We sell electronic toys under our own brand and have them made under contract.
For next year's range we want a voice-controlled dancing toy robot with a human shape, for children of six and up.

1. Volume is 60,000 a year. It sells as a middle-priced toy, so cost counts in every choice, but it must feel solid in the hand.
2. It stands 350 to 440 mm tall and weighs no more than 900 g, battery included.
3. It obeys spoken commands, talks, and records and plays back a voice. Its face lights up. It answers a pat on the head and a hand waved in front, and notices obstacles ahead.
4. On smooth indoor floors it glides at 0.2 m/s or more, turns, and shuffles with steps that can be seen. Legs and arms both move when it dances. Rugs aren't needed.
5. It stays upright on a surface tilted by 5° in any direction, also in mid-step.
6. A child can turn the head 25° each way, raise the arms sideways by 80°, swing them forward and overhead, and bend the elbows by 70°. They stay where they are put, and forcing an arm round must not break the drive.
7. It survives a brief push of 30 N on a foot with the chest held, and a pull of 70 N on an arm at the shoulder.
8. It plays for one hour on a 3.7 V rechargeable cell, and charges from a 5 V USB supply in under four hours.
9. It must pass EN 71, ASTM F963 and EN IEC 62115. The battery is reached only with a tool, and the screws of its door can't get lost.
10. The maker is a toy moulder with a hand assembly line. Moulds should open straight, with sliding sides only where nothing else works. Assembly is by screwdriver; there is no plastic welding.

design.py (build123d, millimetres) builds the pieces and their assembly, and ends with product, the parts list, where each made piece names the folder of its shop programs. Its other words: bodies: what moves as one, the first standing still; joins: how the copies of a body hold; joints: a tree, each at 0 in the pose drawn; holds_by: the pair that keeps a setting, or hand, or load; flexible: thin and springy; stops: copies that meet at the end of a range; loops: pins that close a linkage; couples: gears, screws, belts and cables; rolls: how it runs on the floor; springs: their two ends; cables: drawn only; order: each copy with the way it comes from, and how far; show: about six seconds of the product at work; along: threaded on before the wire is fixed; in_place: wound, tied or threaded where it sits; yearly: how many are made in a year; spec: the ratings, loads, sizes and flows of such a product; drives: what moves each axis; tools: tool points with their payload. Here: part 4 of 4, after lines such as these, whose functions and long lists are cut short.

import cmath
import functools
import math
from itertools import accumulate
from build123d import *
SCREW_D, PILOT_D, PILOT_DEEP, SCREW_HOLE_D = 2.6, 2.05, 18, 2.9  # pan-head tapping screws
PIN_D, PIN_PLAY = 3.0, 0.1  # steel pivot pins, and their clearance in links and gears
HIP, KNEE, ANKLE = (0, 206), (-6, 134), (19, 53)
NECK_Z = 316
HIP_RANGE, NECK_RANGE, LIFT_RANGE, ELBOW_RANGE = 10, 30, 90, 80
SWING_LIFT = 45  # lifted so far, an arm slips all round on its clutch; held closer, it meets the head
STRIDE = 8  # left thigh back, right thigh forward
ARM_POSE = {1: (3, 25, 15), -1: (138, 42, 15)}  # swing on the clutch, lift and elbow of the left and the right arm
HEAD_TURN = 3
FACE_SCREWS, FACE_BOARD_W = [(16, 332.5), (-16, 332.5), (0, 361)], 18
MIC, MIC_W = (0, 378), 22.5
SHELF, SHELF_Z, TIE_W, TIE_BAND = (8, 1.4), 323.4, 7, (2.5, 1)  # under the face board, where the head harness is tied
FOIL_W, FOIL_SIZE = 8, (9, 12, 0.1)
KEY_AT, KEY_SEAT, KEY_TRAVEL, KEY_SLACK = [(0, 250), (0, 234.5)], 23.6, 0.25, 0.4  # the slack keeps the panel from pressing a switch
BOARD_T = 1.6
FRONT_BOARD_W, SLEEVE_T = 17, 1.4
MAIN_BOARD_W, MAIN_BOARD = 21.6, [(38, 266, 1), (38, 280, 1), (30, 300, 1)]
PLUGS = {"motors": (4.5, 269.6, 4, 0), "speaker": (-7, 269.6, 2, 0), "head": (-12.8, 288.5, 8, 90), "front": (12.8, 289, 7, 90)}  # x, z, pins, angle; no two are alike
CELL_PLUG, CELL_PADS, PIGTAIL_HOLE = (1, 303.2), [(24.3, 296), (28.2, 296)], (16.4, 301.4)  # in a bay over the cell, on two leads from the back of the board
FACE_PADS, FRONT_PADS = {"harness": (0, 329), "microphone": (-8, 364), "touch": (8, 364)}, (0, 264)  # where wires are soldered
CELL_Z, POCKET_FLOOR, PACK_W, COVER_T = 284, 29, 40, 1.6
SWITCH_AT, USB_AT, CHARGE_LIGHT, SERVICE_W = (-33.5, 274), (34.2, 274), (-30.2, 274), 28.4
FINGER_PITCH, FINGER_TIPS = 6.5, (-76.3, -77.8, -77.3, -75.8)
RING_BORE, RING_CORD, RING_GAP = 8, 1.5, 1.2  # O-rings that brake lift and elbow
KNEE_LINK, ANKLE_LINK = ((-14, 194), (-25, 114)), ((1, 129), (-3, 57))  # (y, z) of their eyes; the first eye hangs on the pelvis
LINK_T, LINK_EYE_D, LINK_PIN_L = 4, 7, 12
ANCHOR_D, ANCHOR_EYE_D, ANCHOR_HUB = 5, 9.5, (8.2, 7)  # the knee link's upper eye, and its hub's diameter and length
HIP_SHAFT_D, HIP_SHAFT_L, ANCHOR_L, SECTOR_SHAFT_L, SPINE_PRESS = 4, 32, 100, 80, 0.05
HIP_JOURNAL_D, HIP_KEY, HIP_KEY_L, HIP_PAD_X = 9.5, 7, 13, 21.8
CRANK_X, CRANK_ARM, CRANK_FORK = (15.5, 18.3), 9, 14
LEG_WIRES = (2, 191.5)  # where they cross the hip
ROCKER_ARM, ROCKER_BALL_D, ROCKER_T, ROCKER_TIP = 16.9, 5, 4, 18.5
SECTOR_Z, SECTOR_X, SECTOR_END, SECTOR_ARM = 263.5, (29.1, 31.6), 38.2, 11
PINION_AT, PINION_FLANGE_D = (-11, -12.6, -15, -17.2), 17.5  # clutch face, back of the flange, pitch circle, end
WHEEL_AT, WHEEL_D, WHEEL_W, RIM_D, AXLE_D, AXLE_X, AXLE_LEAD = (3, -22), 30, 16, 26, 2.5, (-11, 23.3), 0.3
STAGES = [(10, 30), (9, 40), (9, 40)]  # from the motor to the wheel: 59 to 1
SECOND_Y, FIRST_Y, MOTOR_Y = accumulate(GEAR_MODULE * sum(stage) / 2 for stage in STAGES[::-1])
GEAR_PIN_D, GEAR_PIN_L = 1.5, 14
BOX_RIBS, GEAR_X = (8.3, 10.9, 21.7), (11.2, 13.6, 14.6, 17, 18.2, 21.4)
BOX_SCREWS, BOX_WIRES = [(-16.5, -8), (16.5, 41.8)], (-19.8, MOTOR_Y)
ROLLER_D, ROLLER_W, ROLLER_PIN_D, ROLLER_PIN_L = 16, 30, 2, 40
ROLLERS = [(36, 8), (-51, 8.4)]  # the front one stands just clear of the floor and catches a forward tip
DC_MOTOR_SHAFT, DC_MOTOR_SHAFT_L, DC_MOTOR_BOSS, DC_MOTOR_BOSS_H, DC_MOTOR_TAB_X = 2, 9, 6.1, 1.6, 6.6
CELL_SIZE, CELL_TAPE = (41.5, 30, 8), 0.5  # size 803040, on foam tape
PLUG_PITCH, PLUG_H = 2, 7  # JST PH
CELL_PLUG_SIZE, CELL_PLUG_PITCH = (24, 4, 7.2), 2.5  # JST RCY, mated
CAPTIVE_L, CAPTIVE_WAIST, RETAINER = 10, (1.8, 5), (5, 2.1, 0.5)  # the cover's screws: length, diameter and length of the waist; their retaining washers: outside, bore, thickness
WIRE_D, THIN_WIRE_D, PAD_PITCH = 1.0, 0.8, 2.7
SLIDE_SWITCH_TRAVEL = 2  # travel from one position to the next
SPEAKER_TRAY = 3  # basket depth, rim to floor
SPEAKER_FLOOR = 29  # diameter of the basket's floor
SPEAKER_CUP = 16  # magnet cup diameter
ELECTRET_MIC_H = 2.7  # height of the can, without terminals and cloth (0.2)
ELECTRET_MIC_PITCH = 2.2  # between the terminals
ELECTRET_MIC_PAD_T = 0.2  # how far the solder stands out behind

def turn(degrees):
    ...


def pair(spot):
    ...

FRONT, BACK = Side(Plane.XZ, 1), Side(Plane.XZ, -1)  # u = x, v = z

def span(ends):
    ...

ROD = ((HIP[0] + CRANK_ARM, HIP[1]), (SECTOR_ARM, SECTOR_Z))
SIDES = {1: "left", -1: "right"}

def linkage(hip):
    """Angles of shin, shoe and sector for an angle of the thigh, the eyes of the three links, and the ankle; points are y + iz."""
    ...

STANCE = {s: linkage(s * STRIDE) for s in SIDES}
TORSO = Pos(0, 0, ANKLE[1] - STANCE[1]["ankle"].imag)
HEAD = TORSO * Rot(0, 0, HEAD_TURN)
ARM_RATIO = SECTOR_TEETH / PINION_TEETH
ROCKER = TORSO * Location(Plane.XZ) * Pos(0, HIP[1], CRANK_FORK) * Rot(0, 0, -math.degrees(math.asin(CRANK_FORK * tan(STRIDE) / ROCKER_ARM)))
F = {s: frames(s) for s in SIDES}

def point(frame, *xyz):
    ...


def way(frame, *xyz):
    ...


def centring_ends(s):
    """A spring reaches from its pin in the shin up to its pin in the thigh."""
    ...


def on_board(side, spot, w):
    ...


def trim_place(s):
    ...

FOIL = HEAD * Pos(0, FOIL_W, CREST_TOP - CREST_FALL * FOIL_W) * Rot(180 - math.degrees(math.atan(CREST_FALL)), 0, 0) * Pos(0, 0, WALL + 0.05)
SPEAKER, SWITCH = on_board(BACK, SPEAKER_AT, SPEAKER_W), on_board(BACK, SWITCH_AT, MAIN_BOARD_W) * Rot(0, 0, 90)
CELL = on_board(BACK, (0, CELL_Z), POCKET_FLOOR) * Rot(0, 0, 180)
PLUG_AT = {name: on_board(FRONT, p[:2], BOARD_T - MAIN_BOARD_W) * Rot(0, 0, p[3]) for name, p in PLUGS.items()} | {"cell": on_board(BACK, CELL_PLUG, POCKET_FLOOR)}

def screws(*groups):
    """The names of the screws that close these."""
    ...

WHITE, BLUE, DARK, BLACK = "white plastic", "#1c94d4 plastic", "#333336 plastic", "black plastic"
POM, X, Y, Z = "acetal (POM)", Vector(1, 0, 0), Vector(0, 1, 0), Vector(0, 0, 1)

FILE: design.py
LIMB_SHELLS = ["thigh outer", "thigh inner", "shin outer", "shin inner", "shoe outer", "shoe inner", "upper arm outer", "upper arm inner", "forearm outer", "forearm inner", "fist"]


def handed(*names):
    return [f"{side.title()} {name}" for side in SIDES.values() for name in names]


def made(names, material, finish, **more):
    return {name: {"folder": name.lower().replace(" ", "_"), "material": material, "finish": finish, **more} for name in names}


def unit(name, material, finish, grams):
    return {"bought": name, "material": material, "finish": finish, "grams": grams}


def put(copies, source=None, travel=70):
    step = {"put": copies if isinstance(copies, list) else [copies]}
    return step if source is None else {**step, "from": source, "travel": travel}


def group(name, *steps):
    return {"group": name, "steps": list(steps)}


def hinge(name, on, moves, at, axis, limits=None, **more):
    return {"name": name, "type": "hinge", "on": on, "moves": moves, "at": at, "axis": axis, **({"range": limits} if limits else {}), **more}

def one_side(s):
    """Bodies, joints, joins and order of one leg and one arm."""
    f, side, n, at, (_, lift, elbow) = F[s], SIDES[s], 1 if s > 0 else 2, STANCE[s], ARM_POSE[s]
    own, one, its = (lambda name: f"{side.title()} {name}-1"), (lambda name: f"{name}-{n}"), (lambda name: f"{side} {name}")
    pins, gear_pins = [f"Link pin-{3 * n - k}" for k in (2, 1, 0)], [f"Gear pin-{2 * n - k}" for k in (1, 0)]
    rollers, roller_pins, spring_pins = ([f"{name}-{2 * n - k}" for k in (1, 0)] for name in ("Roller", "Roller pin", "Spring pin"))
    ends = [linkage(limit) for limit in (-HIP_RANGE, HIP_RANGE)]
    travel = lambda value: sorted(value(end) - value(at) for end in ends)
    eyes = [[point(f[name], x, 0, 0) for x in (0, span(link))] for name, link in (("knee link", KNEE_LINK), ("ankle link", ANKLE_LINK), ("rod", ROD))]
    shoulder, out = f["hub"].position, way(f["hub"], 0, 0, 1)
    fork = CRANK_FORK / math.cos(math.radians(STRIDE / math.sqrt(2)))
    slip = pair(turn(-math.degrees(math.asin(fork / math.hypot(ROCKER_ARM, CRANK_FORK)))))  # the way in which the rocker's ball slides in the fork
    gear_at = lambda y: point(f["gearbox"], sum(GEAR_X[2:4]) / 2, y, 0)
    bodies = {
        "thigh": [own("thigh outer"), own("thigh inner"), own("trim"), one("Hip crank"), pins[0], spring_pins[0], own("centring spring"), *screws(its("thigh"), its("crank"), its("rod foot"))],
        "shin": [own("shin outer"), own("shin inner"), pins[1], spring_pins[1], *screws(its("shin"))],
        "shoe": [own("shoe outer"), own("shoe inner"), pins[2], *map(one, ("Instep dome", "Gearbox tray", "Gearbox lid", "Motor", "Motor capacitor")), *gear_pins, *roller_pins, *screws(its("shoe"), its("gearbox"))],
        "knee link": [one("Knee link")], "ankle link": [one("Ankle link")], "rod": [one("Arm rod")], "sector": [own("sector"), *screws(its("rod head"))],
        "wheel": list(map(one, ("Axle", "Axle gear", "Wheel", "Tyre"))), "second gear": [one("Second gear")], "first gear": [one("First gear")], "rotor": [one("Motor shaft"), one("Motor pinion")],
        "rear roller": rollers[:1], "front roller": rollers[1:], "pinion": [one("Shoulder pinion")],
        "cap": [own("cap front"), own("cap back"), *map(one, ("Shoulder hub", "Clutch washer", "Clutch spring", "Lift ring")), *screws(its("cap"), its("clutch"))],
        "upper arm": [own("upper arm outer"), own("upper arm inner"), *screws(its("upper arm"))],
        "forearm": [own("forearm outer"), own("forearm inner"), own("fist"), one("Elbow ring"), *screws(its("forearm"))],
    }
    joints = [
        # the wheels work the hips by running against each other, until the stride sensor says that the feet are level; the springs carry the weight's drag
        hinge(its("hip"), "torso", its("thigh"), point(f["crank"], 0, 0, HIP_PAD_X - 1), X, travel(lambda p: p["hip"]), holds_by="load"),
        hinge(its("knee"), its("thigh"), its("shin"), point(f["thigh"], 0, *KNEE), X, travel(lambda p: p["shin"] - p["hip"])),
        hinge(its("ankle"), its("shin"), its("shoe"), point(f["shin"], 0, *ANKLE), X, travel(lambda p: p["shoe"] - p["shin"])),
        hinge(its("knee link"), "torso", its("knee link"), eyes[0][0], X),
        hinge(its("ankle link"), its("thigh"), its("ankle link"), eyes[1][0], X),
        hinge(its("rod"), its("thigh"), its("rod"), eyes[2][0], X),
        hinge(its("sector"), "torso", its("sector"), point(f["sector"], 0, 0, SECTOR_X[0]), X),
        hinge(its("arm drive"), "torso", its("pinion"), point(f["hub"], 0, 0, PINION_AT[2]), out * -s, travel(lambda p: ARM_RATIO * p["sector"])),
        hinge(its("shoulder swing"), its("pinion"), its("cap"), shoulder, out * -s, holds_by=[one("Clutch washer"), one("Shoulder pinion")], after={its("shoulder lift"): SWING_LIFT - lift}),
        hinge(its("shoulder lift"), its("cap"), its("upper arm"), f["cap"].position, way(f["cap"], 0, -s, 0), [-lift, LIFT_RANGE - lift], holds_by=[one("Lift ring"), own("upper arm outer")]),
        hinge(its("elbow"), its("upper arm"), its("forearm"), f["forearm"].position, way(f["forearm"], -1, 0, 0), [-elbow, ELBOW_RANGE - elbow], holds_by=[one("Elbow ring"), own("upper arm inner")]),
        hinge(its("wheel"), its("shoe"), its("wheel"), f["gearbox"].position, X),
        *(hinge(its(name), its("shoe"), its(name), gear_at(y), X) for name, y in (("second gear", SECOND_Y), ("first gear", FIRST_Y), ("rotor", MOTOR_Y))),
        *(hinge(its(name), its("shoe"), its(name), point(f["shoe"], s * WHEEL_AT[0], *p), X) for name, p in zip(("rear roller", "front roller"), ROLLERS)),
    ]
    loops = [
        *({"between": [its(a), its(b)], "at": eye[1], "axis": X} for (a, b), eye in zip((("knee link", "shin"), ("ankle link", "shoe"), ("rod", "sector")), eyes)),
        {"between": [its("thigh"), "rocker"], "type": "slot", "at": point(ROCKER, s * ROCKER_ARM, 0, 0), "axis": way(f["crank"], -slip[1], 0, -slip[0]), "along": way(f["crank"], -slip[0], 0, slip[1])},
    ]
    chain = [("wheel", "Axle gear"), ("second gear", "Second gear"), ("first gear", "First gear"), ("rotor", "Motor pinion")]
    couples = [
        *({"follows": its(b[0]), "drive": its(a[0]), "ratio": -large / small, "between": [one(b[1]), one(a[1])]} for a, b, (small, large) in zip(chain, chain[1:], STAGES[::-1])),
        {"follows": its("arm drive"), "drive": its("sector"), "ratio": ARM_RATIO, "between": [one("Shoulder pinion"), own("sector")]},
    ]
    stops = [
        *({"joint": its("hip"), "at": limit, "between": [own("thigh inner"), "Anchor rod-1"]} for limit in joints[0]["range"]),
        *({"joint": its("shoulder lift"), "at": limit, "between": [own(f"upper arm {half}"), own("cap front")]} for limit, half in zip(joints[9]["range"], ("inner", "outer"))),
        *({"joint": its("elbow"), "at": limit, "between": [own("forearm outer"), own("upper arm outer")]} for limit in joints[10]["range"]),
    ]
    joins = [[one("Motor pinion"), one("Motor shaft"), "press"], [one("Axle gear"), one("Axle"), "press"], [one("Wheel"), one("Axle"), "press"], [one("Tyre"), one("Wheel"), "press"],
             [one("Motor capacitor"), one("Motor"), "solder"], [own("trim"), own("thigh outer"), "glue"]]
    inner, up, down = X * -s, way(f["gearbox"], 0, 0, 1), way(f["upper arm"], -s, 0, 0)
    back = way(f["cap"], 0, 1, 0)
    order = [
        group(its("gear train"), put([one("Motor"), one("Motor shaft")]), put(one("Motor capacitor"), -X), put(one("Motor pinion"), X), put(one("First gear"), X), put(one("Second gear"), X), put(gear_pins, X),
              put(one("Axle gear"), X), put(one("Axle"), X), put(one("Wheel"), -X), put(one("Tyre"), -X)),
        group(its("gearbox"), put(one("Gearbox tray")), put("@" + its("gear train"), up), put(one("Gearbox lid"), up), put(screws(its("gearbox")), up)),
        group(its("inner thigh"), put(own("thigh inner")), put(one("Hip crank"), inner), put(screws(its("crank")), -inner)),
        group(its("leg"), put(own("shin outer")), put([own("thigh outer"), own("shoe outer")], inner), put(pins + spring_pins + roller_pins, inner), put([one("Knee link"), one("Ankle link"), *rollers], inner),
              put(own("centring spring"), inner), put("@" + its("gearbox"), inner, 90), put(one("Instep dome"), inner), put("@" + its("inner thigh"), inner), put(own("shoe inner"), inner), put(own("shin inner"), inner),
              put(screws(its("thigh"), its("shin"), its("shoe")), inner), put(own("trim"), way(trim_place(s), 0, 0, 1)), put(one("Arm rod"), inner), put(own("sector"), -inner),
              put(screws(its("rod foot"), its("rod head")), inner)),
        group(its("inner forearm"), put(own("forearm inner")), put(one("Elbow ring"), -down)),
        group(its("rear cap"), put(own("cap back")), put(one("Lift ring"), -back)),
        group(its("arm"), put(own("upper arm outer")), put(own("upper arm inner"), down), put(screws(its("upper arm")), down), put(own("forearm outer"), -down), put(own("fist"), down),
              put("@" + its("inner forearm"), down), put(screws(its("forearm")), down), put(own("cap front"), -back), put(one("Shoulder hub"), back), put("@" + its("rear cap"), back),
              put(screws(its("cap")), back), *(put(copy, -out) for copy in (one("Clutch washer"), one("Shoulder pinion"), one("Clutch spring"), screws(its("clutch"))))),
    ]
    return dict(bodies={its(name): copies for name, copies in bodies.items()}, joints=joints, loops=loops, couples=couples, stops=stops, joins=joins, order=order)


LIMBS = [one_side(s) for s in SIDES]


def gathered(key):
    return [item for limb in LIMBS for item in limb[key]]


def via(body, frame, spot, heading):
    return [body, point(frame, *spot), way(frame, *heading).normalized()]


def half_turn(x, y0, y1, z, up):
    """The end of a slack loop in the torso: the lead comes up (1) or down (-1) at y0, and goes back at y1."""
    return [via("torso", TORSO, (x, y0, z), (0, 0, up)), via("torso", TORSO, (x, (y0 + y1) / 2, z + up * abs(y1 - y0) / 2), (0, y1 - y0, 0)), via("torso", TORSO, (x, y1, z), (0, 0, -up))]


def motor_wire(s, k):
    """One lead from the main board through a slack loop, hip, knee and ankle to a motor's terminal."""
    f, side, e, (y, z), down = F[s], SIDES[s], 0.6 * k, LEG_WIRES, (0, 0, -1)
    pin, x, tab = (s + k / 2) * PLUG_PITCH, s * 7.2 + 0.7 * k, (BOX_WIRES[0] + 1, MOTOR_Y + k * DC_MOTOR_TAB_X)
    return {"d": WIRE_D, "finish": "red pvc" if k > 0 else "black pvc", "through": [
        via("torso", PLUG_AT["motors"], (pin, 0, PLUG_H), (0, 0, 1)), via("torso", TORSO, (PLUGS["motors"][0] + pin, 9.4, 265.6), down),
        *half_turn(x, 10, 2.6, 236, -1), *half_turn(x, 2.6, -4.8, 253, 1), via("torso", TORSO, (x, -4.8, 231), down), via("torso", TORSO, (x, 7.5, 208), down), via("torso", TORSO, (x, 7.5, 202), down),
        via("torso", TORSO, (s * 19, y - 0.3, z + s * e), (s, 0, 0)), via(side + " thigh", f["thigh"], (-s * 16, y, z - 0.8 + s * e), (s, 0, -0.2)),
        via(side + " thigh", f["thigh"], (-s * 6 + e, -1, 176), (0, -0.25, -1)), via(side + " thigh", f["thigh"], (-s * 6 + e, -15.5, 138), down),
        via(side + " shin", f["shin"], (-s * 6 + e, -12, 116), (0, 0.4, -1)), via(side + " shin", f["shin"], (-s * 4 + e, 6.5, 72), down),
        via(side + " shoe", f["shoe"], (-s * 3.5 + e, 6.5, 52), down), via(side + " shoe", f["gearbox"], (-11, tab[1] - 3 * k, 18.5), (-1, 0.3 * k, -0.1)),
        via(side + " shoe", f["gearbox"], (tab[0] - 0.7, tab[1], 11.5), down), via(side + " shoe", f["gearbox"], (*tab, 1), down)]}


def cell_plug_end(end, k):
    return via("torso", PLUG_AT["cell"], (end * CELL_PLUG_SIZE[0] / 2, 0, (CELL_PLUG_SIZE[2] + k * CELL_PLUG_PITCH) / 2), (1, 0, 0))


def shuffle(hip):
    """One step: the wheels run against each other by as much as the feet move, which swings hips, knees, ankles and arms."""
    run = math.degrees((STANCE[1]["ankle"] - linkage(hip)["ankle"]).real / (WHEEL_D / 2))
    return {"move": {"left hip": hip - STRIDE, "left wheel": run, "right wheel": -run}, "seconds": 0.55}


def lead(finish, *through, d=WIRE_D):
    return {"d": d, "finish": finish, "through": list(through)}


POLES = {1: "red pvc", -1: "black pvc"}
CORES = [f"{colour} pvc" for colour in ("black", "red", "blue", "green", "orange", "grey", "white", "yellow")]
HARNESS = {name: {k - (PLUGS[name][2] - 1) / 2: colour for k, colour in enumerate(CORES[:PLUGS[name][2]])} for name in ("front", "head")}
FACE_BACK, PLUGGED = BOARD_T - FACE_BOARD_W, [f"{pins}-pin plug-1" for pins in ("Two", "Four", "Seven", "Eight")]
LENSES = ["Upper eye lens-1", "Upper eye lens-2", "Lower eye lens-1", "Lower eye lens-2", "Mouth lens-1"]
MOTOR, TACT, SLIDE = "small brushed DC motor 130, 3.7 V, 13000 rpm, knurled shaft", "tactile switch 6 x 6 x 4.3, surface mount, 1.6 N", "slide switch SPDT, 8.6 x 4.4, 2 mm travel, lever 4"
LOUDSPEAKER, ELECTRET = "small loudspeaker 36 x 5.5, 8 ohm, 0.5 W", "electret microphone capsule 6 x 2.7, solder pads, -42 dB"
SPEAKER_PARTS = ["Speaker-1", "Speaker cone-1", "Speaker gasket-1", "Speaker terminals-1"]
MIC_PARTS = ["Microphone-1", "Microphone cloth-1", "Microphone board-1", "Microphone terminals-1"]
REAR = way(HEAD, 0, 1, 0)

product = {
    "name": "Voice-controlled dancing toy robot",
    "yearly": 60000,
    "pieces": {
        **made(["Chest front", "Chest back", "Pelvis front", "Pelvis back", "Head front", "Head back", "Ear", "Cell cover", *handed(*LIMB_SHELLS)], "ABS", WHITE),
        **made(["Instep dome", *handed("trim", "cap front", "cap back")], "ABS", BLUE),
        **made(["Belly panel", "Waist back", "Round key", "Triangle key"], "ABS", DARK),
        **made(["Light baffle", "Sensor sleeve", "Speaker clamp", "Gearbox tray", "Gearbox lid"], "ABS", BLACK),
        **made(["Spine", "Wheel"], "PA6", BLACK),
        **made(["Visor", "Sensor window"], "PC", "#101012 plastic"),
        **made(["Upper eye lens"], "PC", "#2a9be0 plastic", folder="eye_lens"),
        **made(["Lower eye lens"], "PC", "#86e6b0 plastic", folder="eye_lens"),
        **made(["Mouth lens"], "PC", "#f5a030 plastic"),
        **made(["Hip crank", "Knee link", "Ankle link"], "PA6-GF30", BLACK),
        **made(["Arm rod", "Shoulder hub", "Motor pinion", "Second gear", *handed("sector")], POM, WHITE),
        **made(["Rocker", "Shoulder pinion", "First gear", "Axle gear"], "PA6", WHITE),
        **made(["Roller"], POM, BLACK),
        **made(["Tyre"], "TPE", "black rubber"),
        **made(["Clutch washer", "Neck pad"], "rubber NBR", "black rubber"),
        **made(["Axle"], "cold-heading steel C10C", "nickel"),
        **made(["Clutch spring", *handed("centring spring")], "stainless steel 304", "stainless steel"),
        **made(["Main board", "Front board", "Face board"], "FR4", "green"),
        "Screw": {"bought": "TAPPING 2.6x8"},
        "Long screw": {"bought": "TAPPING 2.6x12"},
        "Short screw": {"bought": "TAPPING 2.6x7"},
        "Washer screw": {**unit("washer-head tapping screw 2.6 x 6", "steel", "zinc steel", 0.6), "threads": [{"male": True, "d": SCREW_D, "pitch": -1.17, "from": [0, 0, 0], "to": [0, 0, -6]}]},
        "Captive screw": {**unit(f"captive thread-forming screw {SCREW_D} x {CAPTIVE_L}, waisted to {CAPTIVE_WAIST[0]}", "steel", "zinc steel", 0.5),
                          "threads": [{"male": True, "d": SCREW_D, "pitch": -1.17, "from": [0, 0, -CAPTIVE_WAIST[1]], "to": [0, 0, -CAPTIVE_L]}]},
        "Retaining washer": {**unit("toothed retaining washer for captive screws, {1} x {0} x {2}".format(*RETAINER), "PA6", WHITE, 0.01), "flexible": True},
        "Hip shaft": unit(f"hardened dowel pin ISO 8734 {HIP_SHAFT_D} x {HIP_SHAFT_L}", "bearing steel 100Cr6", "steel", 3.1),
        "Anchor rod": unit(f"hard-drawn ground steel shaft {ANCHOR_D} x {ANCHOR_L}", "spring steel", "steel", 15.4),
        "Sector shaft": unit(f"hard-drawn ground steel shaft {PIN_D:g} x {SECTOR_SHAFT_L}", "spring steel", "steel", 4.4),
        "Link pin": {"bought": f"ISO2338 {PIN_D:g}x{LINK_PIN_L}"},
        "Spring pin": {"bought": f"ISO2338 {PIN_D:g}x{LINK_PIN_L}"},
        "Gear pin": {"bought": f"ISO2338 {GEAR_PIN_D}x{GEAR_PIN_L}"},
        "Roller pin": unit(f"hard-drawn ground steel shaft {ROLLER_PIN_D} x {ROLLER_PIN_L}", "spring steel", "steel", 1.0),
        "Lift ring": {"bought": f"ORING {RING_BORE}x{RING_CORD}"},
        "Elbow ring": {"bought": f"ORING {RING_BORE}x{RING_CORD}"},
        "Motor": unit(MOTOR, "steel", "zinc steel", 16.6),
        "Motor shaft": unit(MOTOR, "steel", "steel", 0.27),
        "Motor capacitor": unit("ceramic disc capacitor 100 nF 50 V", "ceramic, tinned copper", "orange", 0.1),
        "Cell": unit("lithium polymer pouch cell 803040, 3.7 V, 1000 mAh, 5 A peak, with two leads and a protection board that has its own thermistor", "foil pouch, lithium polymer", "silver foil", 20),
        "Speaker": unit(LOUDSPEAKER, "zinc steel", "zinc steel", 8.5),
        "Speaker cone": {**unit(LOUDSPEAKER, "paper or polyester film", "black", 0.26), "flexible": True},
        "Speaker gasket": unit(LOUDSPEAKER, "grey board", "grey", 0.15),
        "Speaker terminals": unit(LOUDSPEAKER, "epoxy board with solder pads", "green", 0.057),
        "Microphone": unit(ELECTRET, "aluminium", "aluminium", 0.16),
        "Microphone cloth": unit(ELECTRET, "polyester cloth", "black", 0.001),
        "Microphone board": unit(ELECTRET, "glass epoxy board", "green", 0.084),
        "Microphone terminals": unit(ELECTRET, "tinned copper", "tin", 0.004),
        "Cable tie": unit("cable tie 2.5 x 80, cut off short", "PA6", "white plastic", 0.1),
        "Touch foil": unit("self-adhesive copper foil tape, 9 wide", "copper", "copper", 0.1),
        "Key switch": unit(TACT, "pa6", BLACK, 0.25),
        "Key plunger": unit(TACT, "pom", "grey plastic", 0.025),
        "Power switch": unit(SLIDE, "zinc steel", "zinc steel", 0.37),
        "Power lever": unit(SLIDE, "pom", BLACK, 0.04),
        "Charging socket": unit("USB Micro-B socket, upright, 5 V", "stainless steel", "stainless steel", 0.4),
        "Two-pin plug": unit("JST PH socket and plug, 2 pins, 2 A", "PA66, brass", WHITE, 0.25),
        "Four-pin plug": unit("JST PH socket and plug, 4 pins, 2 A", "PA66, brass", WHITE, 0.45),
        "Seven-pin plug": unit("JST PH socket and plug, 7 pins, 2 A", "PA66, brass", WHITE, 0.7),
        "Eight-pin plug": unit("JST PH socket and plug, 8 pins, 2 A", "PA66, brass", WHITE, 0.8),
        "Cell plug": unit("JST RCY plug and receptacle, 2 pins, 3 A", "PA66, brass", "red plastic", 0.7),
    },
    "bodies": {
        "torso": ["Chest front-1"],
        "head": ["Head front-1", "Head back-1", "Ear-1", "Ear-2", "Visor-1", *LENSES, "Light baffle-1", "Face board-1", *MIC_PARTS, "Touch foil-1", "Cable tie-1", *screws("head", "face")],
        "rocker": ["Rocker-1"],
        "round key": ["Round key-1", "Key plunger-1"],
        "triangle key": ["Triangle key-1", "Key plunger-2"],
        "power lever": ["Power lever-1"],
        **LIMBS[0]["bodies"], **LIMBS[1]["bodies"],
    },
    "joins": [
        *gathered("joins"),
        *([shaft, "Spine-1", "press"] for shaft in ("Hip shaft-1", "Anchor rod-1", "Sector shaft-1")),  # they carry no torque, and cranks, thighs and chest shut their ends in
        *([part, "Main board-1", "solder"] for part in (*PLUGGED, "Power switch-1", "Charging socket-1")),
        *([f"Key switch-{k}", "Front board-1", "solder"] for k in (1, 2)),
        ["Microphone-1", "Head front-1", "glue"], ["Touch foil-1", "Head back-1", "glue"], ["Cable tie-1", "Head front-1", "tie"],
        ["Neck pad-1", "Chest front-1", "glue"], ["Cell-1", "Chest back-1", "glue"],
    ],
    "joints": [
        hinge("neck", "torso", "head", point(TORSO, 0, 0, NECK_Z - 1), Z, [-NECK_RANGE - HEAD_TURN, NECK_RANGE - HEAD_TURN], holds_by=["Neck pad-1", "Head front-1"]),
        *gathered("joints"),
        hinge("rocker", "torso", "rocker", ROCKER.position, Y),
        *({"name": name, "type": "slide", "on": "torso", "moves": name, "at": on_board(FRONT, p, KEY_SEAT).position, "axis": Y, "range": [0, KEY_TRAVEL], "holds_by": [f"Key plunger-{k}", f"Key switch-{k}"]}
          for k, name, p in zip((1, 2), ("round key", "triangle key"), KEY_AT)),
        {"name": "power switch", "type": "slide", "on": "torso", "moves": "power lever", "at": on_board(BACK, SWITCH_AT, SERVICE_W - 3).position, "axis": way(SWITCH, 1, 0, 0), "range": [0, SLIDE_SWITCH_TRAVEL], "holds_by": ["Power lever-1", "Power switch-1"]},
    ],
    "stops": [*gathered("stops"), *({"joint": "neck", "at": s * NECK_RANGE - HEAD_TURN, "between": ["Head back-1", "Chest back-1"]} for s in SIDES)],
    "loops": gathered("loops"),
    "couples": gathered("couples"),
    "springs": [{"copy": f"{side.title()} centring spring-1", "from": [f"{side} shin", centring_ends(s)[0]], "to": [f"{side} thigh", centring_ends(s)[1]]} for s, side in SIDES.items()],
    # the motor gives 0.7 mN m rated, and 1.25 mN m at its driver's limit of 0.74 A; through 59 to 1 at 73 % efficiency
    "drives": [{"joint": f"{side} wheel", "by": [f"Motor-{n}", f"Motor shaft-{n}"], "rated": 0.03, "peak": 0.054, "speed": 1000, "brake": False} for n, side in enumerate(SIDES.values(), 1)],
    "tools": [{"on": f"{side.title()} fist-1", "at": point(F[s]["forearm"], 0, 0, min(FINGER_TIPS)), "payload_kg": 0} for s, side in SIDES.items()],
    "rolls": {"along": -Y, "wheels": [["left wheel", "Tyre-1"], ["right wheel", "Tyre-2"], ["left rear roller", "Roller-1"], ["right rear roller", "Roller-3"]]},
    # Supply: the cell gives 3.7 V through a 3 A plug, a 2 A resettable fuse and a logic-level power MOSFET that the power switch works, which cuts drives and logic; 0.7 A in play, 2.1 A at most.
    # USB gives 5 V, 0.4 A to the charger, and turns that MOSFET off meanwhile. A low-drop regulator behind it gives 3.3 V, 0.5 A to the controller, lights and sensors.
    # The controller reads the cell, and parks the motors and blinks the charge light at 3.55 V.
    # Each motor hangs by a red and a black lead on a bridge of the HR8833, which holds it to 0.74 A; the controller stops a motor that stays at that limit.
    # The speaker hangs on the PAM8302 amplifier, 0.25 A. The head harness feeds the face lights and brings back touch foil and microphone, which has a return of its own;
    # the front harness serves the infrared parts, both keys and the stride sensor. Each harness has a slack loop, so it is plugged in with the rear chest lying open beside the robot.
    "cables": [
        *(motor_wire(s, k) for s in SIDES for k in POLES),
        *(lead(colour, via("torso", CELL, (CELL_SIZE[0] / 2 - 2.2, CELL_SIZE[1] / 2 - 0.75, CELL_TAPE + CELL_SIZE[2] / 2 + k), (0, 1, 0)), cell_plug_end(-1, k)) for k, colour in POLES.items()),
        *(lead(colour, cell_plug_end(1, k), via("torso", TORSO, (PIGTAIL_HOLE[0] + 0.6 * k, POCKET_FLOOR - 0.8, PIGTAIL_HOLE[1]), (0, -1, 0)), via("torso", TORSO, (17 + 0.6 * k, 16, 302), (0, -1, 0)),
               via("torso", TORSO, (21.5, 10.5 - 0.7 * k, 299.5), (1, 0, -0.5)), via("torso", TORSO, (x, MAIN_BOARD_W - BOARD_T, z), (0, 1, 0))) for (k, colour), (x, z) in zip(POLES.items(), CELL_PADS)),
        *(lead(colour, via("torso", PLUG_AT["speaker"], (k, 0, PLUG_H), (0, 0, 1)), via("torso", TORSO, (-5 + k, 7, 263), (0.3, 0, -1)), *half_turn(1.3 * k, 7, 14.4, 226, -1),
               via("torso", TORSO, (1.6 * k, 14.4, 248.5), (0, 0, 1)), via("torso", SPEAKER, (1.6 * k, -(SPEAKER_FLOOR + SPEAKER_CUP) / 4, -SPEAKER_TRAY - 1.3), (0, 0, 1))) for k, colour in POLES.items()),
        *(lead(colour, via("torso", PLUG_AT["front"], (k * PLUG_PITCH, 0, PLUG_H), (0, 0, 1)), via("torso", TORSO, (9 + k, 0, 293), (-0.3, -1, 0)), via("torso", TORSO, (2 + k, -6.6, 282), (-0.2, 0, -1)),
               *half_turn(k, -6.6, -12.4, 243, -1), via("torso", TORSO, (FRONT_PADS[0] + k * PAD_PITCH, -12.4, FRONT_PADS[1] - 3), (0, 0, 1)),
               via("torso", TORSO, (FRONT_PADS[0] + k * PAD_PITCH, BOARD_T - FRONT_BOARD_W, FRONT_PADS[1]), (0, -1, 0)), d=THIN_WIRE_D) for k, colour in HARNESS["front"].items()),
        *(lead(colour, via("torso", PLUG_AT["head"], (k * PLUG_PITCH, 0, PLUG_H), (0, 0, 1)), via("torso", TORSO, (k - 12, 0, 293), (0, -1, 0)), via("torso", TORSO, (k - 14, -6.6, 285), (0, 0, -1)),
               *half_turn(k - 14, -6.6, -12.6, 260, -1), via("torso", TORSO, (k - 12, -12.6, 290), (0.2, 0, 1)), via("torso", TORSO, (k, 0, 310), (0, 0, 1)), via("head", HEAD, (k, 0, 317), (0, 0, 1)),
               *(via("head", HEAD, (k, -w, SHELF_Z + (SHELF[1] + THIN_WIRE_D) / 2 + 0.1), (0, -1, 0)) for w in (TIE_W - 0.5, TIE_W + TIE_BAND[0])),
               via("head", HEAD, (FACE_PADS["harness"][0] + k * PAD_PITCH, FACE_BACK, FACE_PADS["harness"][1]), (0, -1, 0)), d=THIN_WIRE_D) for k, colour in HARNESS["head"].items()),
        *(lead(colour, via("head", HEAD, (MIC[0] - k * ELECTRET_MIC_PITCH / 2, ELECTRET_MIC_H + ELECTRET_MIC_PAD_T - MIC_W, MIC[1]), (0, 1, 0)), via("head", HEAD, (-4 - k, -9, 371.5), (-0.5, 0, -1)),
               via("head", HEAD, (FACE_PADS["microphone"][0] - k * PAD_PITCH / 2, FACE_BACK, FACE_PADS["microphone"][1]), (0, -1, 0)), d=THIN_WIRE_D) for k, colour in POLES.items()),
        lead("yellow pvc", via("head", FOIL, (0, 0, FOIL_SIZE[2]), (0, 0, 1)), via("head", HEAD, (FACE_PADS["touch"][0], FACE_BACK, FACE_PADS["touch"][1]), (0, -1, 0)), d=THIN_WIRE_D),
    ],
    "order": [
        *gathered("order"),
        group("rear head", put("Head back-1"), put("Touch foil-1", -REAR)),
        group("head", put("Head front-1"), put("Visor-1", -REAR), put(LENSES, REAR), put("Light baffle-1", REAR), put("Face board-1", REAR), put(screws("face"), REAR), put(MIC_PARTS, REAR),
              {"put": ["Cable tie-1"], "in_place": "tied"}, put(["Ear-1", "Ear-2"], REAR), put("@rear head", REAR), put(screws("head"), REAR)),
        # a fixture holds legs and arms until the torso is shut round them
        group("skeleton", put("Spine-1"), put(["Hip shaft-1", "Anchor rod-1", "Sector shaft-1"], X, 110), put("@left leg", X, 110), put("@right leg", -X, 110),
              *(put(f"@{side} arm", way(F[s]["hub"], 0, 0, 1), 110) for s, side in SIDES.items())),
        group("front board", put("Front board-1"), put(["Key switch-1", "Key plunger-1"], -Y), put(["Key switch-2", "Key plunger-2"], -Y)),
        group("main board", put("Main board-1"), put(PLUGGED, -Y), put("Charging socket-1", Y), put(["Power switch-1", "Power lever-1"], Y)),
        group("rear chest", put("Chest back-1"), put("@main board", -Y), put(screws("main board"), -Y)),
        group("rear waist", put("Waist back-1"), put(SPEAKER_PARTS, -Y), put("Speaker clamp-1", -Y), put(screws("speaker"), -Y)),
        group("cover", put("Cell cover-1"), put(screws("cover"), Y), put(["Retaining washer-1", "Retaining washer-2"], -Y)),
        put("Chest front-1"), put(["Neck pad-1", "Sensor window-1", "Sensor window-2", "Sensor window-3"], Y), put("Sensor sleeve-1", Y), put("Belly panel-1", Y), put(["Round key-1", "Triangle key-1"], Y),
        put("@front board", Y), put(screws("front board"), Y), put("Pelvis front-1", -Y), put("Rocker-1", Y), put(screws("rocker"), Y),
        put("@skeleton", Y, 160), put("@head", Y, 110),
        put("@rear waist", Y), put("@rear chest", Y), put("Pelvis back-1", Y), put(screws("torso"), Y), put(["Cell-1", "Cell plug-1"], Y), put("@cover", Y),
    ],
    "show": [
        {"light": True, "seconds": 0.2},
        *(shuffle(s * STRIDE) for s in (-1, 1, -1, 1)),
        {"move": {"roll": 120}, "seconds": 1.0},
        {"move": {"neck": -25, "left shoulder lift": 40, "left shoulder swing": 70, "left elbow": 50, "right shoulder lift": 25, "right shoulder swing": -90, "right elbow": 45}, "seconds": 1.0},
        {"move": {"neck": 0, "left shoulder lift": 0, "left shoulder swing": 0, "left elbow": 0, "right shoulder lift": 0, "right shoulder swing": 0, "right elbow": 0}, "seconds": 0.9},
        {"move": {"roll": 0}, "seconds": 1.0},
    ],
    "spec": {"size": [None, None, 390], "grams": 900, "volts": 3.7, "run_hours": 1,
             "loads": [*({"on": "Left shoe outer-1", "newtons": 30, "way": Y * s, "at": point(F[1]["shoe"], 10, -s * 46, 15)} for s in SIDES),  # a child pushes a foot
                       {"on": "Left cap front-1", "newtons": 70, "way": way(F[1]["hub"], 0, 0, 1), "at": F[1]["cap"].position}]},  # and pulls an arm
}
